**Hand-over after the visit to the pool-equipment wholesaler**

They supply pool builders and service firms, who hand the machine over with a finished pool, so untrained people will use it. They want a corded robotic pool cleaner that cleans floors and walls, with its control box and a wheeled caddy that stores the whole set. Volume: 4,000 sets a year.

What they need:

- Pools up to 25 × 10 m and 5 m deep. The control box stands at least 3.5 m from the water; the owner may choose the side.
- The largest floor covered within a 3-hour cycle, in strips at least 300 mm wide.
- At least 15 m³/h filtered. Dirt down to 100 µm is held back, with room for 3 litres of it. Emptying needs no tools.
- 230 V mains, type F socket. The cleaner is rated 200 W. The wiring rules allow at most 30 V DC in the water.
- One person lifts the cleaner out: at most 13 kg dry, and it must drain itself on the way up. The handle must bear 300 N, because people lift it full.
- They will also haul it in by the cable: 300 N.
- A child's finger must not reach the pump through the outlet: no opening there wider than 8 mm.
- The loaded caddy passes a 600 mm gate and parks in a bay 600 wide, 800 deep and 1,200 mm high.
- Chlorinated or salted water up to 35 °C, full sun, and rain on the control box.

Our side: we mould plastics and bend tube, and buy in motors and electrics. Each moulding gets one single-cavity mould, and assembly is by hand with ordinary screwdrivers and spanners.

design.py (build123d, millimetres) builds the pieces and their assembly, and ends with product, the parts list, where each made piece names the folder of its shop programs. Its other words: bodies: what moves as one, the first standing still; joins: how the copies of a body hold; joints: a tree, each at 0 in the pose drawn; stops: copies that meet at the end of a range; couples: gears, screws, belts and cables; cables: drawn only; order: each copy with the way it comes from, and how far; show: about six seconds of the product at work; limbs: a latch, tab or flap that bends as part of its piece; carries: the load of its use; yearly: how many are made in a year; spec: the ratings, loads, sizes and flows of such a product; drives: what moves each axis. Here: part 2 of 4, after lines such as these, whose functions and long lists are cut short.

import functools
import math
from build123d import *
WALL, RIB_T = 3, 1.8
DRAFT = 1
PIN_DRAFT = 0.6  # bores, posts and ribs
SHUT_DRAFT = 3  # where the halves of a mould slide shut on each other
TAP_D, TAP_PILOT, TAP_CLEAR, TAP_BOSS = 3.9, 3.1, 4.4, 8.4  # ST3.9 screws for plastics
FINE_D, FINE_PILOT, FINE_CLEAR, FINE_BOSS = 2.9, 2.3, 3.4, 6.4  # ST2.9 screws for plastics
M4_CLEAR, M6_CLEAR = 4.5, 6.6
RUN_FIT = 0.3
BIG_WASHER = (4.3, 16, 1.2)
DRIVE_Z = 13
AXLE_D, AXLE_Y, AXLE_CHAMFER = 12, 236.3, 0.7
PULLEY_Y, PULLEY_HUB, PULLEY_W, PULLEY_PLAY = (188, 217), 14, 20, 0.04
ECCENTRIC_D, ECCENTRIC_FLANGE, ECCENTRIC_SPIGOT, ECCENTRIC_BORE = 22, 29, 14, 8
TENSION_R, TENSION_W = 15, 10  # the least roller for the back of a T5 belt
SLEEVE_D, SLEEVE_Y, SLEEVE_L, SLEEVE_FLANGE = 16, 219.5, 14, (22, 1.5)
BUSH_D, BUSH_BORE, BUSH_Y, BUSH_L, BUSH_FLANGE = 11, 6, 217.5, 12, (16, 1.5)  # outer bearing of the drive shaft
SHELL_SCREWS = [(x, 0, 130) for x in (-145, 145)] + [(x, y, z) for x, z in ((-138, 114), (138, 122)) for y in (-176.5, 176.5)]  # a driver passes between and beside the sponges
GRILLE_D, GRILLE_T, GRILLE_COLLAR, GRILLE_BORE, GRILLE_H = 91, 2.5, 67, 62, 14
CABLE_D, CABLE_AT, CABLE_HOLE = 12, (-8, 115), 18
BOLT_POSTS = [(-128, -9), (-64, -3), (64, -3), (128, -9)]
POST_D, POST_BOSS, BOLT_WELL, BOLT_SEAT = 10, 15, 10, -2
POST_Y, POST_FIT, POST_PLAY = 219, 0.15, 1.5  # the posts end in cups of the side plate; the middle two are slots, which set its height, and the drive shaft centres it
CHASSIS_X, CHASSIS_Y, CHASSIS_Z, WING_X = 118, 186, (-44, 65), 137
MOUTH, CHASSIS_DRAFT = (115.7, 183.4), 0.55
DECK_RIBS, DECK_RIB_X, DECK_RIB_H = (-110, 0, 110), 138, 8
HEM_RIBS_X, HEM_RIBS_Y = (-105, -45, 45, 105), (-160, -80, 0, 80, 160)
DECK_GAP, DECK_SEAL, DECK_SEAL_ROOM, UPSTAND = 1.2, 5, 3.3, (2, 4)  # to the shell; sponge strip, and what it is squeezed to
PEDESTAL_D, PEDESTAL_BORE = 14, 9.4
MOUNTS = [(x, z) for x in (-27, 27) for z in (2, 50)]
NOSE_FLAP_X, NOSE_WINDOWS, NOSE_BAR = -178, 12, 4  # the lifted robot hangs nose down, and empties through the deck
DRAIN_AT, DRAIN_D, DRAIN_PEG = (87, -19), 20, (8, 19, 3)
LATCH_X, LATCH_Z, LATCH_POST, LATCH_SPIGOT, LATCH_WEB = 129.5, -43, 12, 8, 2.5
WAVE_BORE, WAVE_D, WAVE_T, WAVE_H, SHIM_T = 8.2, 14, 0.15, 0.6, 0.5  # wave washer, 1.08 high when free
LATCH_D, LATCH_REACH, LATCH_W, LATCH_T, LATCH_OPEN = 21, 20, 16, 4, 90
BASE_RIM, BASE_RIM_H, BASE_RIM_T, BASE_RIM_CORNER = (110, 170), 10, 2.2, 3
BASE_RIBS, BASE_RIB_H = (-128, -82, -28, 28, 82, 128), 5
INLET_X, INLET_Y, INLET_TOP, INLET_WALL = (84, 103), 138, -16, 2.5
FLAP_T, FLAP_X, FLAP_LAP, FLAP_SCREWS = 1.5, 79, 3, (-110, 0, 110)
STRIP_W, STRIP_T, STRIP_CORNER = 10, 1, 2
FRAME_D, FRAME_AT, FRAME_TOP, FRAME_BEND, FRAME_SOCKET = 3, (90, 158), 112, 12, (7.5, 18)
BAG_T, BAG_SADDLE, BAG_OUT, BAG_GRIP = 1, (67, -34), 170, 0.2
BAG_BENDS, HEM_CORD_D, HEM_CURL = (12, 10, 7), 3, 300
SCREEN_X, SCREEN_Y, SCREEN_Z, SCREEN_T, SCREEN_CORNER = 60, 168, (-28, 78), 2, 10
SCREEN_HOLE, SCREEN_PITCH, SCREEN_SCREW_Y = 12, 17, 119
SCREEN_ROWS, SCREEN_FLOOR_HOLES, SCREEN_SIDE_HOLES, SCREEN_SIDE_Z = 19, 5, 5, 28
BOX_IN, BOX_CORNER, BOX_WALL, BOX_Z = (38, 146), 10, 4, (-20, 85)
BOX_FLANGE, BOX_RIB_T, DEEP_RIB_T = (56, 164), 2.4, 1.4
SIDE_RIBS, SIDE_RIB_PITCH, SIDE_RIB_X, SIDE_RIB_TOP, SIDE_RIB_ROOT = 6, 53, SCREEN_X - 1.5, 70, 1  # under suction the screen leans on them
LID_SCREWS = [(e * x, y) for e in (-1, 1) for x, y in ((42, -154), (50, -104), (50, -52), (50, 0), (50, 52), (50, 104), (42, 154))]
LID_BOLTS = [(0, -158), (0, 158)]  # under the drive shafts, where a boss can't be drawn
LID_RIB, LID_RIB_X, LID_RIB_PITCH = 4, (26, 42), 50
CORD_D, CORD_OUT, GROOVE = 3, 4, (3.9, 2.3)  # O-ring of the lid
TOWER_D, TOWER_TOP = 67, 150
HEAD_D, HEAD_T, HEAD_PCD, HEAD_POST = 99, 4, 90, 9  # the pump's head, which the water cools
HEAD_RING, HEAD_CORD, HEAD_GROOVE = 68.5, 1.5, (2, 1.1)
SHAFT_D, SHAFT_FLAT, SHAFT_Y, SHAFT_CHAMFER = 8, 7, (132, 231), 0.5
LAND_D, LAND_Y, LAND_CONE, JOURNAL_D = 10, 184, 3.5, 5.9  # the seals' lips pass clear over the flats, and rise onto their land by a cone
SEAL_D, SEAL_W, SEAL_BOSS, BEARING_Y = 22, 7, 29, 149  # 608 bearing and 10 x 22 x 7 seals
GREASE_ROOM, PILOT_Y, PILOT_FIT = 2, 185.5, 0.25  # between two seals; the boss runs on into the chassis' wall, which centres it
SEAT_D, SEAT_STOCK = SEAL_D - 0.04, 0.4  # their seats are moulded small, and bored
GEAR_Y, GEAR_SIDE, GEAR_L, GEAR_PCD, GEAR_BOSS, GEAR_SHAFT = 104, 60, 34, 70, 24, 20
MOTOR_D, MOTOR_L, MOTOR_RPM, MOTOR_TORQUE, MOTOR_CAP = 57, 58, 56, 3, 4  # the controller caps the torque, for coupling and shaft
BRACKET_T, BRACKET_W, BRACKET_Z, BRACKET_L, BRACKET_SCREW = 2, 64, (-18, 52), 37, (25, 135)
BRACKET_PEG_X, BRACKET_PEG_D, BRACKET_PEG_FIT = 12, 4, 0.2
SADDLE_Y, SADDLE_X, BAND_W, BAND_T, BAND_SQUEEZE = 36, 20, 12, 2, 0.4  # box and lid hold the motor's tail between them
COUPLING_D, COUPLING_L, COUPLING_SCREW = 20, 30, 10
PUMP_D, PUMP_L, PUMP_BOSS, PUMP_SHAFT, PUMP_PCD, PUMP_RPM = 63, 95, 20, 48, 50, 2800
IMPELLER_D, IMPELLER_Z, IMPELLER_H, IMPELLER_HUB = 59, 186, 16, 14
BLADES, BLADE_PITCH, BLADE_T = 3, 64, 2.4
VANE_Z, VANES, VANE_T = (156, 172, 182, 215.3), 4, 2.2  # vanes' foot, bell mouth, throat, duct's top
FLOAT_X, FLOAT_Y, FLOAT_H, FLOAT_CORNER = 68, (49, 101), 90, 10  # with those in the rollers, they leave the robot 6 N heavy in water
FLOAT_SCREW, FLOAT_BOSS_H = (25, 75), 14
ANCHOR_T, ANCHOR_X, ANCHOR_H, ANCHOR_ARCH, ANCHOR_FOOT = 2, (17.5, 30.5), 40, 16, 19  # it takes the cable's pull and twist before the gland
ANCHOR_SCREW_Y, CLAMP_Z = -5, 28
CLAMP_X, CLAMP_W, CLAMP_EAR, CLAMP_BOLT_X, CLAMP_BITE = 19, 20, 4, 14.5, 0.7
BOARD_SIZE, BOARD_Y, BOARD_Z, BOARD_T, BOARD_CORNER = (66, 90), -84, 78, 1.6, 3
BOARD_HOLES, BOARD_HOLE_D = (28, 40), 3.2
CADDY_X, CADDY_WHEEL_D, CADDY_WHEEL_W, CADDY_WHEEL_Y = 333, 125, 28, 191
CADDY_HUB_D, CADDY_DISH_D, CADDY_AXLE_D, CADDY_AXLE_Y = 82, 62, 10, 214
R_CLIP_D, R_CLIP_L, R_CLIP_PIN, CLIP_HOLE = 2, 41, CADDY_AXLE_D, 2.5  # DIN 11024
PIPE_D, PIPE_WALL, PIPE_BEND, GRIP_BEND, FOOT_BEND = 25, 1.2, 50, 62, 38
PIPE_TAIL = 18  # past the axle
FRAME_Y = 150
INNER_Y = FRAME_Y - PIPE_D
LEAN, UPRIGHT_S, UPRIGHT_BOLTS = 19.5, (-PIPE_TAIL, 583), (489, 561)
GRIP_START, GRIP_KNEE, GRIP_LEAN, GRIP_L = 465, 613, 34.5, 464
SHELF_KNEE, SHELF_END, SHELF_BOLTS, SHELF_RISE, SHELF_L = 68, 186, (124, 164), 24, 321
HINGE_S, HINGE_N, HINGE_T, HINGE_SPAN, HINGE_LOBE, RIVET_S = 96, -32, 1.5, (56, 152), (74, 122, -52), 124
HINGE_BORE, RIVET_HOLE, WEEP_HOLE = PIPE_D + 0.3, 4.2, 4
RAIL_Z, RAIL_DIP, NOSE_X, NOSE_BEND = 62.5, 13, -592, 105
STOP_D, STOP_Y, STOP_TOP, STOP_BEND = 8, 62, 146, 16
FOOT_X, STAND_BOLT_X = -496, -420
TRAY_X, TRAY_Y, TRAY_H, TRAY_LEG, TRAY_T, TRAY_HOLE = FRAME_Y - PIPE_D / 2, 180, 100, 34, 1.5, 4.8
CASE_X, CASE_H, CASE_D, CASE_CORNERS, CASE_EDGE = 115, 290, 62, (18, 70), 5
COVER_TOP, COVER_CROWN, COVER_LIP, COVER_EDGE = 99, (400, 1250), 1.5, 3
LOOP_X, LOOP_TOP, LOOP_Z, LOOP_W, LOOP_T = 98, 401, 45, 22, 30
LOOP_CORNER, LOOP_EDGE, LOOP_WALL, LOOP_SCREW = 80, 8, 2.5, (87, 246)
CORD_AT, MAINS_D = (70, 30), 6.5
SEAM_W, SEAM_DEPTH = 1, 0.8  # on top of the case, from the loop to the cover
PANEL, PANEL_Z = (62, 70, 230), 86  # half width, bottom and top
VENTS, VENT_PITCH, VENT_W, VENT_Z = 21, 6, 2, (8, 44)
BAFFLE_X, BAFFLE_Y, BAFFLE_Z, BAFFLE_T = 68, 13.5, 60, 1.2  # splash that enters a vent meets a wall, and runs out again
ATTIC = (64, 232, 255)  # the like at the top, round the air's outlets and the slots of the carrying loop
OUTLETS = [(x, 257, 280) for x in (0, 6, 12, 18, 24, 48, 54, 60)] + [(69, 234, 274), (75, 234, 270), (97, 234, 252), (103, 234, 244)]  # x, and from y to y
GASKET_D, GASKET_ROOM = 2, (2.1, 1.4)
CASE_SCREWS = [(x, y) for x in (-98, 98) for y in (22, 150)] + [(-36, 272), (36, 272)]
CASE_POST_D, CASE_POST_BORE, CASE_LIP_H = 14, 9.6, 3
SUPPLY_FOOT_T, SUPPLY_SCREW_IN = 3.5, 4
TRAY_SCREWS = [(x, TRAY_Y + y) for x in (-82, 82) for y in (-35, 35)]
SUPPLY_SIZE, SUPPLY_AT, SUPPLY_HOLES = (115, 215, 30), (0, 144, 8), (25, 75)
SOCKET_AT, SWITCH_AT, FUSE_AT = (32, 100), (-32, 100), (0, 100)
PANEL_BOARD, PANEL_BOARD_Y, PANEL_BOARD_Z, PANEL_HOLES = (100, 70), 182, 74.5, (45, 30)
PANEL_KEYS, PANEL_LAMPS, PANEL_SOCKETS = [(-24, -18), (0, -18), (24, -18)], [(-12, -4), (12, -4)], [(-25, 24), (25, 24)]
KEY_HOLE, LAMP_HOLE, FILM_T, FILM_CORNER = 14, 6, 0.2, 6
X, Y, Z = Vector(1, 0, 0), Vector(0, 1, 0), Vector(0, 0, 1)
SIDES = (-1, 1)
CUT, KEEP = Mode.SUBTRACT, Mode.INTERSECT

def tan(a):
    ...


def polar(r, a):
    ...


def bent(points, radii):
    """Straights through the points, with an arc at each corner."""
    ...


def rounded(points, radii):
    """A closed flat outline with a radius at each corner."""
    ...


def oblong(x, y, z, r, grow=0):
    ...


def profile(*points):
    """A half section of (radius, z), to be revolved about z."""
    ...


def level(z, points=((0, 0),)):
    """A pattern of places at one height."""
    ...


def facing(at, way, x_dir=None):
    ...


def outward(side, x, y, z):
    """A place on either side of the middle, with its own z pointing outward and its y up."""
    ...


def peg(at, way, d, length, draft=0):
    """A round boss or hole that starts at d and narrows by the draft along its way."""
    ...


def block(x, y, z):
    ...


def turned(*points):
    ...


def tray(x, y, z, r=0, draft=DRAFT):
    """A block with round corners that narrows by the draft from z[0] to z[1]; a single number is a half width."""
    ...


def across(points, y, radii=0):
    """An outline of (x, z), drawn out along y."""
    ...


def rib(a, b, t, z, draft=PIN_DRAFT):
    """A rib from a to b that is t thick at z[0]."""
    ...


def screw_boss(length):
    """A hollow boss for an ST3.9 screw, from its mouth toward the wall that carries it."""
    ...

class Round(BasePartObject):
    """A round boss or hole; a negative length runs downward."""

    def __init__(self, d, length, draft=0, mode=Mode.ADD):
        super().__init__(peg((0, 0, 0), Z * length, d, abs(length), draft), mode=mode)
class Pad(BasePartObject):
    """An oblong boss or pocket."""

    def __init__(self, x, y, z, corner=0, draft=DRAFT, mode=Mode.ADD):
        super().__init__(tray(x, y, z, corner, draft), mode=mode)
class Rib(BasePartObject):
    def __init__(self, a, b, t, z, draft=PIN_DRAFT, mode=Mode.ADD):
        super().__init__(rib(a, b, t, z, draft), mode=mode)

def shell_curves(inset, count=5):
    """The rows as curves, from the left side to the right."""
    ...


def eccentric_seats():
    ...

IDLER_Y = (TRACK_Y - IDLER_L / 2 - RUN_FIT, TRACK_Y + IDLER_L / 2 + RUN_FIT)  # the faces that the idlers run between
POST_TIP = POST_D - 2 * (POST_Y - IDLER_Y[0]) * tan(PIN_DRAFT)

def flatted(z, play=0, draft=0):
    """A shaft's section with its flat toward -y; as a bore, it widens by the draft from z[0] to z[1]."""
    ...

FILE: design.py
def flanged_sleeve(outside, bore, length, flange):
    """z = 0 on its seat in the side plate."""
    (d, t), r, seat = flange, bore / 2, outside / 2 + 0.03
    with BuildPart() as sleeve:
        body = [(seat, 0), (seat - (length - 0.5) * tan(PIN_DRAFT), length - 0.5), (outside / 2 - 0.5, length)]
        revolve(profile((r + 0.6, -t), (d / 2, -t), (d / 2, 0), *body, (r, length), (r + length * tan(PIN_DRAFT), 0.5 - t)))
    return sleeve.part


def make_bearing_sleeve():
    return flanged_sleeve(SLEEVE_D, AXLE_D + 0.4, SLEEVE_L, SLEEVE_FLANGE)


def make_shaft_sleeve():
    return flanged_sleeve(BUSH_D, BUSH_BORE, BUSH_L, BUSH_FLANGE)


def shaft_outline():
    """From the coupling's end: the bearing's seat and shoulder, the seals' land and its cone, the pulley's seat, the journal."""
    r, land, journal, c = SHAFT_D / 2, LAND_D / 2, JOURNAL_D / 2, SHAFT_CHAMFER
    (start, end), shoulder, step = SHAFT_Y, BEARING_Y + SEAL_W, PULLEY_Y[1]
    points = [(r - c, start), (r, start + c), (r, shoulder), (land, shoulder), (land, LAND_Y), (r, LAND_Y + LAND_CONE),
              (r, step - c), (r - c, step), (journal, step), (journal, end - c), (journal - c, end)]
    return [(a, y - start) for a, y in points]


def make_drive_shaft():
    with BuildPart() as shaft:
        revolve(profile((0, 0), *shaft_outline(), (0, SHAFT_Y[1] - SHAFT_Y[0])))
        for z in shaft_flats():
            Pad(SHAFT_D, (-SHAFT_D, SHAFT_D / 2 - SHAFT_FLAT), z, draft=0, mode=CUT)
    return shaft.part


def shaft_flats():
    return [(0, COUPLING_SCREW), (PULLEY_Y[0] - SHAFT_Y[0], SHAFT_Y[1] - SHAFT_Y[0])]


# ---------------------------------------------------------------- chassis and filter
def wall_y(z):
    """The inside of the chassis' side wall."""
    return MOUTH[1] - (z - CHASSIS_Z[0]) * tan(CHASSIS_DRAFT)


DECK_TOP = CHASSIS_Z[1] + WALL
LATCHES, SPIGOT_Z = [(e * LATCH_X, 0) for e in SIDES], LATCH_Z - LATCH_WEB - SHIM_T - WAVE_H
HEM_R = HEM_CORD_D / 2 + BAG_T
HEM, HEM_Z = [size + HEM_R for size in BASE_RIM], CHASSIS_Z[0] + HEM_R  # the middle of the cord in the bag's hem


def deck_outline(gap, z, height=DECK_TOP + DECK_SEAL / 2):
    """An outline on z that keeps a gap to the inside of the shell, as this is at the height."""
    crossings = [sorted(curve.intersect(Plane.XY.offset(height)), key=lambda p: p.X) for curve in shell_curves(WALL + gap, 10)]
    front, rear = zip(*crossings)
    return Wire.make_polygon([(p.X, p.Y, z) for p in (*front, *rear[::-1])])


def upstand(gap, lean):
    return Solid.make_loft([deck_outline(gap, DECK_TOP), deck_outline(gap + lean, DECK_TOP + UPSTAND[1])], ruled=True)


def make_deck_seal():
    """It closes the suction room between deck and shell, and is drawn free, in the middle of its gap."""
    outside, inside = (deck_outline((DECK_SEAL_ROOM + s * DECK_SEAL) / 2, DECK_TOP) for s in SIDES)
    with BuildPart() as seal:
        extrude(Face(outside, [inside]), amount=DECK_SEAL, dir=Z)
    return seal.part


def chassis_holes(side):
    """All that passes through one side wall: bolts, screws, drains and their flaps' pegs, eccentrics and the motor box's boss."""
    y, r = (side * (CHASSIS_Y + 1), side * (CHASSIS_Y - 5)), (SEAL_BOSS + PILOT_FIT) / 2
    rounds = [(x, z, TAP_CLEAR) for x, z in MOUNTS] + [(x, z, ECCENTRIC_SPIGOT + 0.1) for x, z in eccentric_seats()]
    rounds += [(e * DRAIN_AT[0], DRAIN_AT[1], DRAIN_D) for e in SIDES]
    rounds += [(e * DRAIN_AT[0] + u * DRAIN_PEG[0], DRAIN_AT[1] + DRAIN_PEG[1], DRAIN_PEG[2]) for e in SIDES for u in SIDES]
    bolts = [peg((x, y[1], z), Y * side, M4_CLEAR, POST_Y + 1 - abs(y[1]), -PIN_DRAFT) for x, z in BOLT_POSTS]
    slot = across([(-r, CHASSIS_Z[0] - 1), (r, CHASSIS_Z[0] - 1), (r, DRIVE_Z + r), (-r, DRIVE_Z + r)], y, [0, 0, r - 0.1, r - 0.1])
    return [*(peg((x, y[0], z), Y * -side, d, 6) for x, z, d in rounds), *bolts, slot]


def nose_screws():
    return [(NOSE_FLAP_X, y) for y in FLAP_SCREWS]


def make_chassis():
    low, high = CHASSIS_Z
    wing = [(CHASSIS_X, low + 6), (WING_X, low + 24), (WING_X + 1, high)]
    with BuildPart() as chassis:
        # the side walls, which run on past the end walls, and the box between them
        with BuildSketch(Plane.XZ):
            Polygon(*wing, *[(-x, z) for x, z in wing[::-1]], align=None)
        extrude(amount=CHASSIS_Y, both=True)
        Pad(2 * WING_X, MOUTH[1], (low, high + 1), 0, CHASSIS_DRAFT, CUT)
        Pad(CHASSIS_X, CHASSIS_Y + 5, CHASSIS_Z, 0, -CHASSIS_DRAFT)
        Pad(2 * WING_X, CHASSIS_Y, CHASSIS_Z, draft=0, mode=KEEP)
        # deck, with the upstand behind its seal, and ribs under it
        extrude(Face(deck_outline(DECK_GAP, high, DECK_TOP)), amount=WALL, dir=Z)
        add(upstand(DECK_SEAL_ROOM, 0.08) - upstand(DECK_SEAL_ROOM + UPSTAND[0], -0.08))
        with level(high, [(0, y) for y in DECK_RIBS]), PolarLocations(0, 2):
            Rib((CHASSIS_X - 1, 0), (DECK_RIB_X, 0), RIB_T, (0, -DECK_RIB_H), DRAFT)
        Pad(*MOUTH, (low, high + WALL + 1), 2, CHASSIS_DRAFT, CUT)
        with PolarLocations(0, 2):  # ribs that press the bag's hem onto the base plate all round, and the webs of the latches' posts
            ribs = [((HEM[0] - 0.2, y), (MOUTH[0] + 0.5, y)) for y in HEM_RIBS_Y] + [((x, HEM[1] - 0.2), (x, MOUTH[1] + 0.5)) for x in HEM_RIBS_X]
            for a, b in ribs:
                Rib(a, b, 1.2, (HEM_Z + HEM_R - 0.3, DECK_TOP), -CHASSIS_DRAFT)
            Rib((CHASSIS_X - 0.5, 0), (LATCH_X, 0), RIB_T, (LATCH_Z + 1, high + 1), -CHASSIS_DRAFT)
        with level(LATCH_Z), PolarLocations(LATCH_X, 2):  # the posts are cored from the deck
            Round(LATCH_POST, high + 1 - LATCH_Z, -CHASSIS_DRAFT)
            Round(LATCH_SPIGOT, SPIGOT_Z - LATCH_Z, DRAFT)
        with level(SPIGOT_Z, LATCHES):
            Round(TAP_PILOT + 0.1, 13, PIN_DRAFT, CUT)
        with level(LATCH_Z + 12, LATCHES):
            Round(LATCH_POST - 4.6, DECK_TOP - LATCH_Z - 12, -CHASSIS_DRAFT, CUT)
        for x, y, seat in SHELL_SCREWS:  # hollow pedestals under the shell's bosses
            with Locations((x, y, high)):
                Round(PEDESTAL_D, seat - high, PIN_DRAFT)
                Round(PEDESTAL_BORE, seat - WALL - high, PIN_DRAFT, CUT)
            with Locations((x, y, seat - WALL)):
                Round(TAP_CLEAR + 0.1, WALL, DRAFT, CUT)
        # windows of the nose flap, and the bosses of its screws
        pitch = (2 * INLET_Y + NOSE_BAR) / NOSE_WINDOWS
        with Locations((NOSE_FLAP_X - FLAP_X, 0)), GridLocations(0, pitch, 1, NOSE_WINDOWS):
            Pad(INLET_X, (pitch - NOSE_BAR) / 2, (high, DECK_TOP), 2, -DRAFT, CUT)
        with level(DECK_TOP, nose_screws()):
            Round(FINE_BOSS, 7, DRAFT)
        with level(high, nose_screws()):
            Round(FINE_PILOT, 8.5, PIN_DRAFT, CUT)
        # posts that carry the guide rollers and the side plates, and the stops of the tension rollers
        foot, tip = IDLER_Y[0] - CHASSIS_Y, POST_Y - CHASSIS_Y
        with Locations(*[outward(s, x, CHASSIS_Y, z) for s in SIDES for x, z in BOLT_POSTS]):
            add(turned((0, 0), (POST_D / 2 + 1.7, 0), (POST_D / 2 + 1.6, foot), (POST_D / 2, foot), (POST_TIP / 2 + 0.005, tip - 0.5), (POST_TIP / 2 - 0.5, tip), (0, tip)))
        with Locations(*[outward(s, x, CHASSIS_Y, z) for s in SIDES for x, z in eccentric_seats()]), PolarLocations(0, 2):
            Rib((ECCENTRIC_SPIGOT / 2 + 2, 0), (TENSION_R + 1, 0), RIB_T, (0, foot), DRAFT)
        for s in SIDES:
            add(chassis_holes(s), mode=CUT)
    return chassis.part


def make_drain_flap():
    """z = 0 on the outside of the chassis, at the middle of the drain hole."""
    (x, y, d), r = DRAIN_PEG, DRAIN_D / 2 + 4
    grip = CHASSIS_Y - wall_y(DRAIN_AT[1] + y + 2)
    with BuildPart() as flap:
        extrude(Face(oblong((-r, r), (-r, y + 5), 0, (r - 0.5, r - 0.5, 3, 3))), amount=FLAP_T, dir=Z)
        with Locations((-x, y), (x, y)):  # barbed pegs
            add(turned((0, 0), (d / 2, 0), (d / 2, -grip), (d / 2 + 0.6, -grip), (d / 2 + 0.6, -grip - 0.6), (0.8, -grip - 3), (0, -grip - 3)))
    return flap.part


LATCH_PARTING = CHASSIS_Z[0] - WALL - 1 - LATCH_Z


def make_latch():
    """A turn button under the base plate: z = 0 on its post's shoulder, the tongue along -x."""
    r, bore, cup, low = LATCH_D / 2, (LATCH_SPIGOT + RUN_FIT) / 2, BIG_WASHER[1] / 2 + 0.4, LATCH_PARTING + 1 - LATCH_T
    with BuildPart() as latch:
        with level(LATCH_PARTING):
            for height, draft in ((1, 45), (1 - LATCH_T, DRAFT)):  # the bevel lifts the plate home
                Pad((-LATCH_REACH, -cup / 2), LATCH_W / 2, (0, height), 4, draft)
            Round(LATCH_D, -LATCH_PARTING, DRAFT)
            Round(LATCH_D, 1 - LATCH_T, DRAFT)
        revolve(profile((0, 0), (bore, 0), (bore, -LATCH_WEB), (cup, -LATCH_WEB), (cup + 0.1, low), (0, low)), mode=CUT)
    return latch.part


def inlet(end, grow=0, top=INLET_TOP):
    return tray((end * (INLET_X[0] - grow), end * (INLET_X[1] + grow)), INLET_Y + grow, (CHASSIS_Z[0] - WALL, top), 3 + grow)


def make_base_plate():
    top, face = CHASSIS_Z[0], MOUTH[1] - RUN_FIT
    rim, bore = (top, top + BASE_RIM_H), FRAME_D / 2 + 0.1
    screws = [(e * FLAP_X, y) for e in SIDES for y in FLAP_SCREWS]
    socket_d, socket_h = FRAME_SOCKET
    with BuildPart() as base:
        # the rim that the bag's hem grips, the plate, and its ribs
        Pad(BASE_RIM[0] + BAG_GRIP, BASE_RIM[1] + BAG_GRIP, rim, BASE_RIM_CORNER)
        Pad(BASE_RIM[0] - BASE_RIM_T, BASE_RIM[1] - BASE_RIM_T, rim, BASE_RIM_CORNER - BASE_RIM_T, -DRAFT, CUT)
        Pad(CHASSIS_X, CHASSIS_Y, (top, top - WALL), 4)
        with level(top, [(0, y) for y in BASE_RIBS]):
            Rib((1 - INLET_X[0], 0), (INLET_X[0] - 1, 0), RIB_T, (0, BASE_RIB_H))
        Rib((0, 1 - BASE_RIM[1]), (0, BASE_RIM[1] - 1), RIB_T, (top, top + BASE_RIB_H))
        # inlets, with the bosses of their flaps
        add([inlet(e, INLET_WALL) for e in SIDES])
        with level(top, screws):
            Round(FINE_BOSS + 1, INLET_TOP - top, PIN_DRAFT)
        add([inlet(e, 0, INLET_TOP + 1) for e in SIDES], mode=CUT)
        with level(INLET_TOP, screws):
            Round(FINE_PILOT, -9, PIN_DRAFT, CUT)
        with level(top - WALL, screws):
            Round(4.2, 20, PIN_DRAFT, CUT)
        with level(top), GridLocations(2 * FRAME_AT[0], 2 * FRAME_AT[1], 2, 2):  # sockets of the bag's frames
            Round(socket_d, socket_h, PIN_DRAFT)
            add(turned((0, 0), (bore, 0), (bore + 0.15, socket_h - 1), (bore + 0.6, socket_h), (0, socket_h)), mode=CUT)
        with PolarLocations(0, 2):  # lips that set it in the chassis, and on them the tongues that close the shaft slots
            for a, b in zip(HEM_RIBS_X, HEM_RIBS_X[1:]):
                Pad((a + 2, b - 2), (face - 2.6, face), rim, 1.2)
            Pad(SEAL_BOSS / 2 + 3, (face - 2.6, face), (top, DRIVE_Z - 4), 0, PIN_DRAFT)
        with BuildSketch(Plane.XZ):
            with Locations((0, DRIVE_Z)):
                Circle(SEAL_BOSS / 2 + 0.6)
        extrude(amount=CHASSIS_Y, both=True, mode=CUT)
    return base.part


def make_inlet_flap():
    """The origin lies on its line of screws."""
    width = INLET_X[1] + FLAP_LAP - FLAP_X + STRIP_W / 2
    with BuildPart() as flap:
        with BuildSketch():
            with Locations(((width - STRIP_W) / 2, 0)):
                RectangleRounded(width, 2 * (INLET_Y + FLAP_LAP), FLAP_LAP)
            with Locations(*[(0, y) for y in FLAP_SCREWS]):
                Circle(FINE_CLEAR / 2, mode=CUT)
        extrude(amount=FLAP_T)
    return flap.part


def make_flap_strip():
    with BuildPart() as strip:
        with BuildSketch():
            RectangleRounded(STRIP_W, 2 * INLET_Y, STRIP_CORNER)
            with Locations(*[(0, y) for y in FLAP_SCREWS]):
                Circle(FINE_CLEAR / 2, mode=CUT)
        extrude(amount=STRIP_T)
    return strip.part


def frame_path():
    return [Vector(0, y * FRAME_AT[1], z) for y, z in ((-1, CHASSIS_Z[0]), (-1, FRAME_TOP), (1, FRAME_TOP), (1, CHASSIS_Z[0]))]


def make_bag_frame():
    with BuildPart() as frame:
        with BuildSketch(Plane(frame_path()[0])):
            Circle(FRAME_D / 2)
        sweep(path=bent(frame_path(), FRAME_BEND))
    return frame.part


def bag_section(out=0):
    """The bag's inside as (x, z) and radii, or its outside: a pocket over each inlet, and a saddle under the motor box."""
    (x, z), top, lean = BAG_SADDLE, FRAME_TOP + FRAME_D / 2 + out, tan(SHUT_DRAFT)
    x -= out * tan(45 - SHUT_DRAFT / 2)
    half = [(BASE_RIM[0] + out, HEM_Z), (BASE_RIM[0] + out, top), (x + (top - z - out) * lean, top), (x, z + out)]
    radii = [BAG_BENDS[0] + out, BAG_BENDS[1] + out, BAG_BENDS[2] - out]
    return half + [(-a, b) for a, b in half[::-1]], radii + radii[::-1]


def bag_face(out):
    points, radii = bag_section(out)
    line = bent(points, radii)
    return Face(Wire([*line.edges(), Edge.make_line(points[-1], points[0])]))


def hem(at, length):
    """The casing of the cord: the felt's edge, rolled outward; it lies along z."""
    section = Face(Wire.make_polygon([(-r, 0, z) for r, z in ((HEM_R, -length), (HEM_R - BAG_T, -length), (HEM_R - BAG_T, length), (HEM_R, length))]))
    return Pos(at, HEM_Z) * Solid.revolve(section, HEM_CURL, Axis.Z)


def make_bag_wall():
    """One strip from hem to hem; y is up, and z lies across the robot."""
    half = BASE_RIM[1] + BAG_T
    with BuildPart() as wall:
        extrude(bag_face(BAG_T), amount=half, dir=Z, both=True)
        extrude(bag_face(0), amount=half, dir=Z, both=True, mode=CUT)
        add([hem(HEM[0], half), hem(HEM[0], half).mirror(Plane.YZ)])
    return wall.part


def make_bag_end():
    """y is up; z = 0 on its inside."""
    with BuildPart() as end:
        extrude(bag_face(0), amount=BAG_T, dir=Z)
        add(hem(HEM_R, BASE_RIM[0]).rotate(Axis.Y, -90))
    return end.part


def screen_body(out, y=SCREEN_Y):
    low, high = SCREEN_Z[0] - out, SCREEN_Z[1]
    x, lean = SCREEN_X + out, (high - low) * tan(SHUT_DRAFT)
    return across([(-x, low), (x, low), (x + lean, high), (-x - lean, high)], (-y, y), [SCREEN_CORNER + out, SCREEN_CORNER + out, 0, 0])


def make_filter_screen():
    with BuildPart() as screen:
        add(screen_body(SCREEN_T))
        add(screen_body(0), mode=CUT)
        with BuildSketch(Plane.XY.offset(SCREEN_Z[0])):  # floor, with two squares left for the screws
            with GridLocations(SCREEN_PITCH, SCREEN_PITCH, SCREEN_FLOOR_HOLES, SCREEN_ROWS):
                Rectangle(SCREEN_HOLE, SCREEN_HOLE)
            with GridLocations(0, 2 * SCREEN_SCREW_Y, 1, 2):
                Rectangle(SCREEN_PITCH, SCREEN_PITCH, mode=CUT)
                Circle(FINE_CLEAR / 2)
        extrude(amount=SCREEN_T + 1, both=True, mode=CUT)
        with BuildSketch(Plane.YZ):  # sides
            with Locations((0, SCREEN_SIDE_Z)), GridLocations(SCREEN_PITCH, SCREEN_PITCH, SCREEN_ROWS, SCREEN_SIDE_HOLES):
                Rectangle(SCREEN_HOLE, SCREEN_HOLE)
        extrude(amount=2 * SCREEN_X, both=True, mode=CUT)
    return screen.part


# ---------------------------------------------------------------- motor box and pump
def box_body(out):
    """The room for drives and board, and the pump's tower on it."""
    with BuildPart() as body:
        Pad(BOX_IN[0] + out, BOX_IN[1] + out, (BOX_Z[0], BOX_Z[1] + out), BOX_CORNER + out)
        with level(BOX_Z[1]):
            Round(TOWER_D + 2 * out, TOWER_TOP - BOX_Z[1], DRAFT)
    return body.part


def pump_screws():
    return [polar(PUMP_PCD / 2, a) for a in (45, 135, 225, 315)]


def head_screws():
    return [polar(HEAD_PCD / 2, a) for a in (45, 135, 225, 315)]


def anchor_screws():
    return [(CABLE_AT[0] + s * sum(ANCHOR_X) / 2, CABLE_AT[1] + ANCHOR_SCREW_Y) for s in SIDES]


def bracket_pegs():
    return [(a * BRACKET_PEG_X, b * BRACKET_SCREW[1]) for a in SIDES for b in SIDES]


def saddle(x, z, t, axis=DRIVE_Z):
    """A rib at each gearmotor's tail, from z[0] toward the wall that carries it, hollowed for the motor's rubber band."""
    band = peg((0, -BOX_IN[1], axis), Y, MOTOR_D + 2 * (BAND_T - BAND_SQUEEZE), 2 * BOX_IN[1])
    return [rib((x[0], s * SADDLE_Y), (x[1], s * SADDLE_Y), t, z, -PIN_DRAFT) - band for s in SIDES]


def board_screws():
    return [(a * BOARD_HOLES[0], BOARD_Y + b * BOARD_HOLES[1]) for a in SIDES for b in SIDES]


def bracket_screws():
    return [(a * BRACKET_SCREW[0], b * BRACKET_SCREW[1]) for a in SIDES for b in SIDES]


def shaft_way(side):
    return peg((0, side * (BOX_IN[1] - 2), DRIVE_Z), Y * side, SEAL_D - 4, 12)


ROOF = TOWER_TOP + HEAD_T
SEAL_PAIR = (0, SEAL_W + GREASE_ROOM)
DRIVE_SEAT, PUMP_SEAT = (BEARING_Y, BEARING_Y + 3 * SEAL_W + GREASE_ROOM + 2), (ROOF + 1, ROOF + 2 * SEAL_W + GREASE_ROOM + 2)  # floor and mouth


def seal_seat(start, mouth, bored=True):
    """A seat with a lead-in, as points of a half section."""
    r = SEAT_D / 2
    return [(r if bored else r - SEAT_STOCK, start), (r if bored else r - SEAT_STOCK / 3, mouth - 0.8), (r + 0.4, mouth)]


def lid_bolt_holes():
    return [peg((x, y, BOX_Z[0]), Z, M4_CLEAR + 0.1, BOX_WALL, PIN_DRAFT) for x, y in LID_BOLTS]


def float_screws():
    return [(a * FLOAT_SCREW[0], b * FLOAT_SCREW[1]) for b in SIDES for a in SIDES]


def make_motor_box(bored=True):
    low, high = BOX_Z
    flange, bracket, pin = low + BOX_WALL, BRACKET_Z[1], (BRACKET_PEG_D - BRACKET_PEG_FIT) / 2
    mounts = [outward(s, x, wall_y(z + 3), z) for s in SIDES for x, z in MOUNTS]
    with BuildPart() as box:
        add(box_body(BOX_WALL))
        # ribs along each side hold the screen off, and keep the water's way open
        with PolarLocations(0, 2), GridLocations(0, SIDE_RIB_PITCH, 1, SIDE_RIBS):
            Rib((BOX_IN[0], 0), (SIDE_RIB_X, 0), DEEP_RIB_T, (SIDE_RIB_TOP, low), -PIN_DRAFT)
        fillet([e for e in box.edges(Select.NEW) if low + 1 < e.center().Z < SIDE_RIB_TOP - 1], SIDE_RIB_ROOT)
        # the lid's flange, with a braced boss at each screw
        Pad(*BOX_FLANGE, (low, flange), BOX_CORNER)
        with level(flange, LID_SCREWS):
            Round(TAP_BOSS, 11, DRAFT)
        for x, y in LID_SCREWS:
            Rib((x, y), (0.8 * x, y) if abs(y) < BOX_IN[1] else (0.85 * x, 0.94 * y), BOX_RIB_T, (flange, flange + 10), DRAFT)
        # bosses of the drive shafts and of the pump's head, and the posts that it hangs by
        with Locations(*[outward(s, 0, PILOT_Y, DRIVE_Z) for s in SIDES]):
            Round(SEAL_BOSS, BOX_IN[1] - PILOT_Y, -PIN_DRAFT)
        with level(TOWER_TOP, head_screws()):
            Round(HEAD_POST, high - TOWER_TOP, -PIN_DRAFT)
        for at in head_screws():
            Rib(at * (TOWER_D / HEAD_PCD), at, DEEP_RIB_T, (TOWER_TOP - WALL, high), -PIN_DRAFT)
        with level(high + BOX_WALL, float_screws() + anchor_screws()):  # blind bosses of the floats and the cable's anchor
            add(Pos(0, 0, FLOAT_BOSS_H) * Rot(180, 0, 0) * screw_boss(FLOAT_BOSS_H))
        with Locations(*mounts):
            Round(TAP_BOSS, BOX_IN[1] - MOUTH[1], -PIN_DRAFT)
        add(box_body(0), mode=CUT)
        # bosses of the board and of the motors' brackets
        with level(BOARD_Z, board_screws()):
            Round(FINE_BOSS, high - BOARD_Z + 1, -DRAFT)
            Round(FINE_PILOT, 9, PIN_DRAFT, CUT)
        with PolarLocations(0, 2):  # a web from wall to wall, tied to the end wall
            Rib((-BOX_IN[0], BRACKET_SCREW[1]), (BOX_IN[0], BRACKET_SCREW[1]), RIB_T, (bracket, high + 1), -PIN_DRAFT)
            for s in SIDES:
                Rib((s * BRACKET_PEG_X, BRACKET_SCREW[1]), (s * BRACKET_PEG_X, BOX_IN[1]), RIB_T, (bracket, high + 1), -PIN_DRAFT)
        with level(bracket, bracket_pegs()):
            Round(2 * pin, high - bracket + 1, -PIN_DRAFT)
            add(turned((0, 0), (pin, 0), (pin - 0.03, -BRACKET_T), (pin - 0.6, -2 * BRACKET_T), (0, -2 * BRACKET_T)))
        with level(bracket, bracket_screws()):
            Round(TAP_BOSS - 0.4, high - bracket + 1, -PIN_DRAFT)
            Round(TAP_PILOT + 0.1, 31, PIN_DRAFT, CUT)
        for s in SIDES:
            add(saddle((s * SADDLE_X, s * BOX_IN[0]), (DRIVE_Z + 10, high + 1), DEEP_RIB_T))
        # holes
        with level(low, LID_SCREWS):
            Round(TAP_PILOT, 13.2, PIN_DRAFT, CUT)
        add(lid_bolt_holes(), mode=CUT)
        with Locations(*mounts):
            Round(TAP_PILOT + 0.1, -33, PIN_DRAFT, CUT)
        with level(TOWER_TOP, head_screws()):
            Round(TAP_PILOT + 0.1, -14, PIN_DRAFT, CUT)
        with level(high, head_screws()):  # the posts are cored from inside
            Round(HEAD_POST - 3.4, TOWER_TOP - 14 - WALL - high, PIN_DRAFT, CUT)
        with level(high - 1, [CABLE_AT]):
            Round(20.2, BOX_WALL + 2, mode=CUT)  # M20 gland
        # the groove of the head's O-ring; at each end the seat of a bearing and two seals
        revolve(ring(HEAD_RING - HEAD_GROOVE[0], HEAD_RING + HEAD_GROOVE[0], (TOWER_TOP - HEAD_GROOVE[1], TOWER_TOP)), mode=CUT)
        add([shaft_way(s) for s in SIDES], mode=CUT)
        with Locations(*[outward(s, 0, 0, DRIVE_Z) for s in SIDES]):
            add(turned((0, BEARING_Y), *seal_seat(*DRIVE_SEAT, bored), (SEAL_D / 2 + 0.6, PILOT_Y), (0, PILOT_Y)), mode=CUT)
    return box.part


def head_outline():
    """Half sections from the motor's face: the outside, and the bore with the motor's pilot and the seat of two seals."""
    r, boss, top, pilot, way = HEAD_D / 2, SEAL_BOSS / 2, PUMP_SEAT[1] - TOWER_TOP, PUMP_BOSS / 2 + 0.03, LAND_D / 2 + 1
    tip = boss - (top - HEAD_T) * tan(PIN_DRAFT)
    outside = [(r - 0.5, 0), (r, 0.5), (r, HEAD_T), (boss, HEAD_T), (tip, top - 0.5), (tip - 0.5, top)]
    return outside, [(pilot + 0.4, 0), (pilot, 0.4), (pilot, 2.4), (way, 2.4), (way, PUMP_SEAT[0] - TOWER_TOP), *seal_seat(PUMP_SEAT[0] - TOWER_TOP, top)]


def make_pump_head():
    outside, bore = head_outline()
    with BuildPart() as head:
        revolve(profile(*outside, *bore[::-1]))
        with Locations(*pump_screws(), *head_screws()):
            Hole(M4_CLEAR / 2)
    return head.part


def anchor_outline(foot):
    """The anchor's upright, with its two legs drawn down to foot."""
    (inner, outer), top = ANCHOR_X, ANCHOR_H
    half, radii = [(inner, ANCHOR_ARCH), (inner, foot), (outer, foot), (outer, top)], [3, 0, 0, 3]
    return rounded(half + [(-x, z) for x, z in half[::-1]], radii + radii[::-1])


def make_cable_anchor():
    """It straddles the gland; y = 0 on the face that the cable lies on, z = 0 under its feet."""
    t, toe = ANCHOR_T, ANCHOR_T - ANCHOR_FOOT
    section = [(toe, 0), (t, 0), (t, ANCHOR_H), (0, ANCHOR_H), (0, t), (toe, t)]
    with BuildPart() as anchor:
        with BuildSketch(Plane.YZ):
            add(Face(rounded(section, [0, 2 * t, 0, 0, t, 0])))
        extrude(amount=ANCHOR_X[1], both=True)
        with BuildSketch(Plane.XZ):
            add(Face(anchor_outline(0)))
            with Locations(*[(s * CLAMP_BOLT_X, CLAMP_Z) for s in SIDES]):
                Circle(M4_CLEAR / 2, mode=CUT)
        extrude(amount=ANCHOR_FOOT, both=True, mode=KEEP)
        with Locations(*[(s * sum(ANCHOR_X) / 2, ANCHOR_SCREW_Y - CABLE_D / 2, t) for s in SIDES]):
            Hole(M4_CLEAR / 2, t)
    return anchor.part


def clamp_arch(r):
    """A round top on leaning sides, over the cable."""
    top, foot, lean = CABLE_D / 2 + r, r + 0.3, tan(SHUT_DRAFT)
    section = [(-foot, 0), (foot, 0), (foot - top * lean, top), (top * lean - foot, top)]
    return across(section, (-CLAMP_W, CLAMP_W), [0, 0, r - 0.5, r - 0.5]) & tray(CLAMP_X, CLAMP_W / 2, (0, 2 * CABLE_D), 0, SHUT_DRAFT)


def make_cable_clamp():
    """z = 0 on the anchor, the cable along y; screwed down, its two ribs sink into the jacket."""
    r, w = CABLE_D / 2, CLAMP_W / 2
    with BuildPart() as clamp:
        Pad(CLAMP_X, w, (0, CLAMP_EAR), 3, SHUT_DRAFT)
        add(clamp_arch(r + WALL))
        add(clamp_arch(r), mode=CUT)
        with level(CABLE_D + 1, [(0, s * w / 2) for s in SIDES]):
            Rib((-r, 0), (r, 0), WALL, (0, -1 - 2 * CLAMP_BITE), 15)
        with Locations(*[(s * CLAMP_BOLT_X, 0) for s in SIDES]):
            Hole(M4_CLEAR / 2)
    return clamp.part


def cord_line(z, out=0):
    return oblong((-BOX_IN[0], BOX_IN[0]), (-BOX_IN[1], BOX_IN[1]), z, BOX_CORNER, CORD_OUT + out)


def make_box_lid():
    """z = 0 on the sealing face."""
    under, screws = -BOX_WALL, [(0, s * SCREEN_SCREW_Y) for s in SIDES]
    with BuildPart() as lid:
        Pad(*BOX_FLANGE, (0, under), BOX_CORNER)
        with GridLocations(2 * LID_RIB_X[0], 0, 2, 1):
            Rib((0, -BOX_IN[1]), (0, BOX_IN[1]), BOX_RIB_T, (under, under - LID_RIB), DRAFT)
        with GridLocations(0, LID_RIB_PITCH, 1, 4):
            Rib((-LID_RIB_X[1], 0), (LID_RIB_X[1], 0), BOX_RIB_T, (under, under - LID_RIB), DRAFT)
        add(saddle((-SADDLE_X, SADDLE_X), (DRIVE_Z - BOX_Z[0] - 22, 0), BOX_RIB_T, DRIVE_Z - BOX_Z[0]))
        # blind bosses for the filter screen
        with level(0, screws):
            Round(FINE_BOSS, 3, DRAFT)
        with level(under, screws):
            Round(FINE_BOSS + 1, -LID_RIB, DRAFT)
        with level(under - LID_RIB, screws):
            Round(FINE_PILOT, 8.6, PIN_DRAFT, CUT)
        # the O-ring's groove, and the screws' holes
        extrude(Face(cord_line(0, GROOVE[0] / 2), [cord_line(0, -GROOVE[0] / 2)]), amount=GROOVE[1], dir=-Z, mode=CUT)
        with Locations(*LID_SCREWS, *LID_BOLTS):
            Hole(TAP_CLEAR / 2)
    return lid.part


def gear_screws():
    return [polar(GEAR_PCD / 2, a) for a in (45, 135, 225, 315)]

def make_motor_bracket():
    """z = 0 on the gearbox's face, y up."""
    (low, high), t = (z - DRIVE_Z for z in BRACKET_Z), BRACKET_T
    section = [(low, 0), (high, 0), (high, BRACKET_L), (high - t, BRACKET_L), (high - t, t), (low, t)]
    with BuildPart() as bracket:
        with BuildSketch(Plane.YZ):
            add(Face(rounded(section, [0, 2 * t, 0, 0, t, 0])))
        extrude(amount=BRACKET_W / 2, both=True)
        with BuildSketch():  # the gearbox's pilot and screws
            Circle((GEAR_BOSS + RUN_FIT) / 2)
            with Locations(*gear_screws()):
                Circle(M4_CLEAR / 2)
        extrude(amount=t, mode=CUT)
        for x, d in ((BRACKET_SCREW[0], M4_CLEAR), (BRACKET_PEG_X, BRACKET_PEG_D)):  # screws, and the pegs that set it to the bearing
            with Locations(*[facing((s * x, high, BRACKET_SCREW[1] - GEAR_Y), Y) for s in SIDES]):
                Hole(d / 2, t + 1)
    return bracket.part


def make_guide_vane():
    foot, bell, throat, top = VANE_Z
    roof, r, boss = ROOF, GRILLE_BORE / 2 - 0.4, SEAL_BOSS / 2 - 0.03
    outline = turned((boss + 1, foot), (r - 4, foot), (r + 3, bell + 3), (r + 1.5, throat), (boss + 1, throat))
    with BuildPart() as vane:
        # duct with its bell mouth; hub, pushed onto the seals' boss; vanes, whose feet stand between the heads of the motor's screws
        mouth = [(r + 1, bell + 4.5), (r + 4, bell), (r + 6, bell), (r + 6, bell + 1), (r + 3.4, bell + 5)]
        revolve(profile(*mouth, (r + 2.7, throat), (r + 2.3, top), (r + 0.4, top), (r, throat)))
        revolve(profile((boss + 0.4, roof), (boss + 2, roof), (boss + 2.3, throat), (boss - (throat - roof) * tan(PIN_DRAFT), throat), (boss - 0.01, roof + 1)))
        with PolarLocations(0, VANES):
            add(rib((boss, 0), (r + 4, 0), VANE_T, (throat, foot), DRAFT) & outline)
    return vane.part


BLADE_RISE = IMPELLER_H - BLADE_T
BLADE_SPAN = BLADE_RISE * 360 / BLADE_PITCH


def blade_section(radii, heights, angle):
    corners = [(radii[0], heights[0]), (radii[1], heights[0]), (radii[1], heights[1]), (radii[0], heights[1])]
    return Wire.make_polygon([polar(r, angle) + Z * z for r, z in corners])


def blade(start):
    """A left-handed screw surface."""
    radii = (IMPELLER_HUB / 2 - 1, IMPELLER_D / 2)
    return Solid.make_loft([blade_section(radii, (BLADE_RISE * k / 6, BLADE_RISE * k / 6 + BLADE_T), start - BLADE_SPAN * k / 6) for k in range(7)])


def under_blade(start):
    """What lies under the middle of a blade, and under the ramp from its end down to the next one."""
    gap, radii = 360 / BLADES - BLADE_SPAN, (IMPELLER_HUB / 2 - 1.5, 100)
    stations = [(BLADE_SPAN * k / 12, k / 12) for k in range(13)] + [(BLADE_SPAN + gap * k / 4, 1 - k / 4) for k in range(1, 5)]
    return Solid.make_loft([blade_section(radii, (-5, BLADE_T / 2 + BLADE_RISE * share), start - a) for a, share in stations], ruled=True)


def make_impeller():
    seat, starts = TOWER_TOP + PUMP_SHAFT - IMPELLER_Z, range(0, 360, 360 // BLADES)
    with BuildPart() as impeller:
        with level(-0.5):  # the hub has draft both ways from the blades
            Round(IMPELLER_HUB - 0.1, IMPELLER_H + 0.7, DRAFT)
        add([peg((0, 0, -0.5), Z, IMPELLER_HUB, IMPELLER_H, -DRAFT) & under_blade(a) for a in starts])
        add([blade(a) for a in starts])
        add(flatted((seat, -1), 0.04, PIN_DRAFT), mode=CUT)
        Hole(M4_CLEAR / 2)
    return impeller.part


def make_float():
    """z = 0 on the roof of the motor box."""
    with BuildPart() as foam:
        Pad(FLOAT_X, FLOAT_Y, (0, FLOAT_H), FLOAT_CORNER, 2)
        fillet(foam.edges().group_by(Axis.Z)[-1], FLOAT_CORNER / 2)
        with level(FLOAT_BOSS_H + 0.3, float_screws()[2:]):  # the washers sink into it
            Round(BIG_WASHER[1] + 1, FLOAT_H, -DRAFT, CUT)
            Round(TAP_BOSS + 1, -FLOAT_H / 2, DRAFT, CUT)
    return foam.part


# ---------------------------------------------------------------- caddy
UP = Vector(-math.sin(math.radians(LEAN)), 0, math.cos(math.radians(LEAN)))  # along the uprights
BACK = Y.cross(UP)
GRIP = Vector(math.sin(math.radians(GRIP_LEAN)), 0, math.cos(math.radians(GRIP_LEAN)))  # along the push handle
SHELF = Vector(-math.cos(math.radians(SHELF_RISE)), 0, math.sin(math.radians(SHELF_RISE)))
KNEE = UP * GRIP_KNEE
HINGE = UP * HINGE_S + BACK * HINGE_N
STAND_BOLT = Vector(STAND_BOLT_X, 0, RAIL_Z)
STAND = STAND_BOLT.normalized()
DIP = Vector(-math.cos(math.radians(RAIL_DIP)), 0, -math.sin(math.radians(RAIL_DIP)))


def hoop(points, y):
    return [p - Y * y for p in points] + [p + Y * y for p in points[::-1]]


# The centre lines of the bent tubes, their bend radius, and the places of their cross holes
PIPES = {
    "push handle": (hoop([UP * GRIP_START, KNEE, KNEE + GRIP * GRIP_L], INNER_Y), GRIP_BEND,
                    [(UP * s, M6_CLEAR) for s in UPRIGHT_BOLTS] + [(KNEE + GRIP * s, M6_CLEAR) for s in SHELF_BOLTS]),
    "shelf": (hoop([KNEE + GRIP * SHELF_END, KNEE + GRIP * SHELF_KNEE, KNEE + GRIP * SHELF_KNEE + SHELF * SHELF_L], FRAME_Y), PIPE_BEND,
              [(KNEE + GRIP * s, M6_CLEAR) for s in SHELF_BOLTS]),
    "cradle": (hoop([HINGE - DIP * 12, HINGE + DIP * ((RAIL_Z - HINGE.Z) / DIP.Z), Vector(NOSE_X, 0, RAIL_Z)], FRAME_Y), NOSE_BEND,
               [(HINGE, M6_CLEAR), (STAND_BOLT, M6_CLEAR)]),
    "stand": (hoop([STAND * -PIPE_TAIL, STAND * (FOOT_X / STAND.X), Vector(FOOT_X, 0, (PIPE_D - CADDY_WHEEL_D) / 2)], INNER_Y), FOOT_BEND,
              [(Vector(), CADDY_AXLE_D + 0.5), (STAND_BOLT, M6_CLEAR)]),
}


def weep_holes(name):
    """The two low tubes drain in the middle of their cross runs."""
    points = PIPES[name][0]
    corner = points[len(points) // 2]
    return [(Vector(corner.X, 0, corner.Z - PIPE_D / 2), Z, WEEP_HOLE, PIPE_D / 4)] if name in ("cradle", "stand") else []


def pipe(name):
    points, bend, holes = PIPES[name]
    path = bent(points, bend)
    with BuildPart() as tube:
        with BuildSketch(Plane(points[0], z_dir=points[1] - points[0])):
            Circle(PIPE_D / 2)
            Circle(PIPE_D / 2 - PIPE_WALL, mode=CUT)
        sweep(path=path)
        for at, d in holes:
            with Locations(*[facing(at + Y * (s * points[0].Y + PIPE_D), Y) for s in SIDES]):
                Hole(d / 2, 2 * PIPE_D)
        for at, _, d, depth in weep_holes(name):
            with Locations(at):
                Round(d, depth, mode=CUT)
    return tube.part


def make_push_handle():
    return pipe("push handle")


def make_shelf():
    return pipe("shelf")


def stop_path():
    """The hoop in front of the robot; its legs stand in the nose of the cradle."""
    x = NOSE_X + NOSE_BEND - math.sqrt(NOSE_BEND ** 2 - (STOP_Y - FRAME_Y + NOSE_BEND) ** 2)
    return hoop([Vector(x, 0, RAIL_Z - PIPE_D / 2 + 2 * PIPE_WALL), Vector(x, 0, STOP_TOP)], STOP_Y)


def stop_holes():
    return [(Vector(p.X, p.Y, RAIL_Z + PIPE_D / 2), -Z, STOP_D + 0.2, PIPE_D / 2) for p in stop_path()[::3]]


def make_cradle():
    with BuildPart() as cradle:
        add(pipe("cradle"))
        for at, _, d, depth in stop_holes():
            with Locations(at):
                Round(d, -depth, mode=CUT)
    return cradle.part


def make_front_stop():
    with BuildPart() as stop:
        with BuildSketch(Plane(stop_path()[0])):
            Circle(STOP_D / 2)
        sweep(path=bent(stop_path(), STOP_BEND))
    return stop.part


def make_stand():
    return pipe("stand")


def upright_holes():
    return [(0, CADDY_AXLE_D + 0.5), (RIVET_S, RIVET_HOLE), *((s, M6_CLEAR) for s in UPRIGHT_BOLTS)]


def make_upright():
    with BuildPart() as upright:
        with BuildSketch(Plane.XY.offset(UPRIGHT_S[0])):
            Circle(PIPE_D / 2)
            Circle(PIPE_D / 2 - PIPE_WALL, mode=CUT)
        extrude(amount=UPRIGHT_S[1] - UPRIGHT_S[0])
        with BuildSketch(Plane.XZ):
            for s, d in upright_holes():
                with Locations((0, s)):
                    Circle(d / 2)
        extrude(amount=PIPE_D, both=True, mode=CUT)
    return upright.part


def hinge_cheek():
    """One cheek of the hinge bracket, as (x, z) and corner radius, from the top of the wrap round to its bottom."""
    low, high, reach = HINGE_LOBE
    return [((-14, HINGE_SPAN[1]), 3), ((-20, high), 12), ((reach, high - 4), 12), ((reach, low), 12), ((-14, low), 6), ((-14, HINGE_SPAN[0]), 3)]


def make_hinge_bracket():
    """It wraps the back of an upright; x points back and z along the tube."""
    cheek = [((PIPE_D, HINGE_SPAN[1]), 0), *hinge_cheek(), ((PIPE_D, HINGE_SPAN[0]), 0)]
    with BuildPart() as bracket:
        with BuildSketch(Plane.XY.offset(HINGE_SPAN[0])):
            with Locations((HINGE_LOBE[2], 0)):
                SlotCenterToCenter(-2 * HINGE_LOBE[2], HINGE_BORE + 2 * HINGE_T)
                SlotCenterToCenter(-2 * HINGE_LOBE[2], HINGE_BORE, mode=CUT)
        extrude(amount=HINGE_SPAN[1] - HINGE_SPAN[0])
        with BuildSketch(Plane.XZ):
            add(Face(rounded(*zip(*cheek))))
            with Locations((HINGE_N, HINGE_S)):
                Circle(M6_CLEAR / 2, mode=CUT)
            with Locations((0, RIVET_S)):
                Circle(RIVET_HOLE / 2, mode=CUT)
        extrude(amount=PIPE_D, both=True, mode=KEEP)
    return bracket.part


def axle_clips():
    return [s * y for s in SIDES for y in (INNER_Y - PIPE_D / 2 - 1.5, CADDY_WHEEL_Y + CADDY_WHEEL_W / 2 + 3.5)]


def make_caddy_axle():
    with BuildPart() as axle:
        Cylinder(CADDY_AXLE_D / 2, 2 * CADDY_AXLE_Y)
        chamfer(axle.edges().filter_by(GeomType.CIRCLE), AXLE_CHAMFER)
        with Locations(*[facing(Z * z, X) for z in axle_clips()]):
            Hole(CLIP_HOLE / 2)
    return axle.part


def make_box_plate():
    """A channel between the uprights, in the frame of the control box."""
    w, t = TRAY_X, TRAY_T
    half, radii = [(w, 0), (w, -TRAY_LEG), (w - t, -TRAY_LEG), (w - t, -t)], [2 * t, 0, 0, t]
    with BuildPart() as plate:
        with BuildSketch(Plane.XZ.offset(-TRAY_Y)):
            add(Face(rounded(half + [(-x, z) for x, z in half[::-1]], radii + radii[::-1])))
        extrude(amount=TRAY_H / 2, both=True)
        with Locations(*TRAY_SCREWS):
            Hole(TRAY_HOLE / 2)
    return plate.part


def make_caddy_hub():
    w, r, dish, bore = CADDY_WHEEL_W / 2, CADDY_HUB_D / 2, CADDY_DISH_D / 2, CADDY_AXLE_D / 2 + 0.15
    half = [(bore, w), (10, w), (11, 2), (dish - 2, 2), (dish, w - 1.5), (r, w - 1.5)]
    with BuildPart() as hub:
        revolve(profile(*half, *[(a, -b) for a, b in half[:1:-1]], (10, -2 * w), (bore, -2 * w)))
    return hub.part


def make_caddy_tyre():
    w, r = CADDY_WHEEL_W / 2, CADDY_WHEEL_D / 2
    half = [(CADDY_HUB_D / 2, w - 1.5), (CADDY_HUB_D / 2 + 3, w), (r - 4, w), (r - 1.2, w - 1.5), (r, w - 5), (r, 1), (r - 0.8, 0.6)]
    with BuildPart() as tyre:
        revolve(profile(*half, *[(a, -b) for a, b in half[::-1]]))
    return tyre.part


# ---------------------------------------------------------------- control box
def case_body(inset, z, draft=DRAFT):
    """The case's outline, which is full at the joint with the cover."""
    low, high = CASE_CORNERS
    return tray(CASE_X - inset, (inset, CASE_H - inset), z, (low - inset, low - inset, high - inset, high - inset), draft)


def supply_screws():
    return [(SUPPLY_AT[0] + a * SUPPLY_HOLES[0], SUPPLY_AT[1] + b * SUPPLY_HOLES[1]) for a in SIDES for b in SIDES]


def loop_tongue(side, grow=0):
    x, y = LOOP_SCREW
    return (side * (x - 7 - grow), side * (x + 7 + grow)), (y - 8, CASE_H + 4)


def case_holes():
    """In its side, the M16 gland's hole; in its bottom, vents; in its top, the slots of the carrying loop."""
    vents = [block((x - VENT_W / 2, x + VENT_W / 2), (-2, 8), VENT_Z) for k in range(VENTS) for x in [(k - VENTS // 2) * VENT_PITCH]]
    slots = [block(loop_tongue(s, 0.3)[0], (LOOP_SCREW[1] + 6, CASE_H + 4), (LOOP_Z - WALL - 0.3, LOOP_Z + WALL + 0.3)) for s in SIDES]
    return [peg((-CASE_X - 1, *CORD_AT), X, 16.2, 8)], vents, slots


def splash_walls():
    """Behind the vents, and under the outlets: each as a line of corners from wall to wall."""
    x, low, high = ATTIC
    halves = [[(BAFFLE_X, 0), (BAFFLE_X, BAFFLE_Y)], [(CASE_X, low), (x, low), (x, high)]]
    return [half + [(-a, b) for a, b in half[::-1]] for half in halves]


def loop_screws():
    return [(s * LOOP_SCREW[0], LOOP_SCREW[1]) for s in SIDES]


def make_case():
    with BuildPart() as case:
        add(case_body(0, (CASE_D, 0)))
        fillet(case.edges().group_by(Axis.Z)[0], CASE_EDGE)
        add(case_body(WALL, (CASE_D, WALL)), mode=CUT)
        Pad(SEAM_W / 2, (CASE_H - SEAM_DEPTH, CASE_H + 1), (LOOP_Z - WALL, CASE_D - 1), draft=0, mode=CUT)
        # a lip inside the cover keeps rain out
        lip = (CASE_D, CASE_D + CASE_LIP_H)
        add(case_body(WALL - COVER_LIP + 0.2, lip, 2) - case_body(WALL, lip, -DRAFT))
        # hollow posts of the cover's screws
        with level(1, CASE_SCREWS):
            Round(CASE_POST_D, CASE_D - 1, PIN_DRAFT)
        with level(0, CASE_SCREWS):
            Round(CASE_POST_BORE, CASE_D - WALL, PIN_DRAFT, CUT)
            Hole(TAP_CLEAR / 2)
        # bosses for the box plate
        with level(1, TRAY_SCREWS):
            Round(TAP_BOSS, 15, PIN_DRAFT)
        with level(0, TRAY_SCREWS):
            Round(TAP_PILOT + 0.1, 13.5, PIN_DRAFT, CUT)
        # feet of the power supply
        with level(1, supply_screws()):
            Round(CASE_POST_D, SUPPLY_AT[2] - 1, DRAFT)
        with level(0, supply_screws()):
            Round(2 * M4_CLEAR, SUPPLY_AT[2] - SUPPLY_FOOT_T, DRAFT, CUT)
            Hole(M4_CLEAR / 2)
        # posts of the carrying loop, braced to the wall and cored from the back
        add([rib((x, y), (x, CASE_H), 2.2, (WALL - 0.5, LOOP_Z - 9)) & case_body(WALL - 1, (CASE_D, 0)) for x, y in loop_screws()])
        with level(LOOP_Z - WALL, loop_screws()):
            Round(TAP_BOSS - 0.4, WALL + 1 - LOOP_Z, -PIN_DRAFT)
            Round(TAP_PILOT + 0.1, -15, PIN_DRAFT, CUT)
        with level(0, loop_screws()):
            Round(4.8, LOOP_Z - WALL - 17, PIN_DRAFT, CUT)
        # splash walls; the air's outlets, which drain the upper one, and two drains for the lower
        add([rib(a, b, BAFFLE_T, (BAFFLE_Z, WALL - 0.5), -PIN_DRAFT) & case_body(WALL - 1, (CASE_D, 0)) for line in splash_walls() for a, b in zip(line, line[1:])])
        with BuildSketch():
            for x, low, high in [*OUTLETS, (BAFFLE_X - 5, CASE_EDGE + 1.5, BAFFLE_Y - 2)]:
                with Locations(*{(s * x, (low + high) / 2) for s in SIDES}):
                    Rectangle(VENT_W, high - low)
        extrude(amount=WALL, mode=CUT)
        for holes in case_holes():
            add(holes, mode=CUT)
    return case.part


def cover_dome(inset):
    """The front is crowned both ways."""
    w = CASE_X + 25

    def section(y):
        top = COVER_TOP - inset - (y - CASE_H / 2) ** 2 / (2 * COVER_CROWN[1])
        edge = top - w ** 2 / (2 * COVER_CROWN[0])
        arc = Edge.make_three_point_arc((-w, y, edge), (0, y, top), (w, y, edge))
        return Wire([arc, *Wire.make_polygon([arc @ 1, (w, y, 20), (-w, y, 20), arc @ 0], close=False).edges()])

    return Solid.make_loft([section(y) for y in (-20, CASE_H / 2, CASE_H + 20)])


def panel_screws():
    return [(a * PANEL_HOLES[0], PANEL_BOARD_Y + b * PANEL_HOLES[1]) for a in SIDES for b in SIDES]


def panel_well(grow):
    return tray(PANEL[0] + grow, (PANEL[1] - grow, PANEL[2] + grow), (PANEL_Z - grow, COVER_TOP + 5), 10 + grow, -15)


GASKET_INSET = WALL - COVER_LIP + 0.2 - GASKET_ROOM[0] / 2


def make_cover():
    under, board = PANEL_Z - WALL, PANEL_BOARD_Z + BOARD_T
    with BuildPart() as room:
        add(case_body(WALL - COVER_LIP, (CASE_D, COVER_TOP + 5), 2))
        add(cover_dome(WALL), mode=KEEP)
        add(panel_well(WALL), mode=CUT)
        add(case_body(GASKET_INSET - GASKET_ROOM[0] / 2, (CASE_D, CASE_D + GASKET_ROOM[1]), 2))  # the gasket's rebate
        with level(CASE_D, CASE_SCREWS):
            add(screw_boss(40), mode=CUT)
    with BuildPart() as cover:
        add(case_body(-COVER_LIP, (CASE_D, COVER_TOP + 5), 2))
        add(cover_dome(0), mode=KEEP)
        fillet([e for e in cover.edges() if e.bounding_box().min.Z > CASE_D + 1], COVER_EDGE)
        add([room.part, panel_well(0)], mode=CUT)
        # bosses and openings of the key panel
        with level(board, panel_screws()):
            Round(FINE_BOSS, under - PANEL_BOARD_Z - 1, -PIN_DRAFT)
            Round(FINE_PILOT, 8.6, PIN_DRAFT, CUT)
        with BuildSketch(Plane.XY.offset(under - 1)):
            with Locations(SOCKET_AT):
                Circle(10.1)  # M20 socket
            with Locations(FUSE_AT):
                Circle(6.1)  # M12 fuse holder
            with Locations(SWITCH_AT):
                Rectangle(13, 19.2)  # KCD1 rocker switch
            with Locations((0, PANEL_BOARD_Y)):
                with Locations(*PANEL_KEYS):
                    Circle(KEY_HOLE / 2)
                with Locations(*PANEL_LAMPS):
                    Circle(LAMP_HOLE / 2)
        extrude(amount=WALL + 2, mode=CUT)
    return cover.part
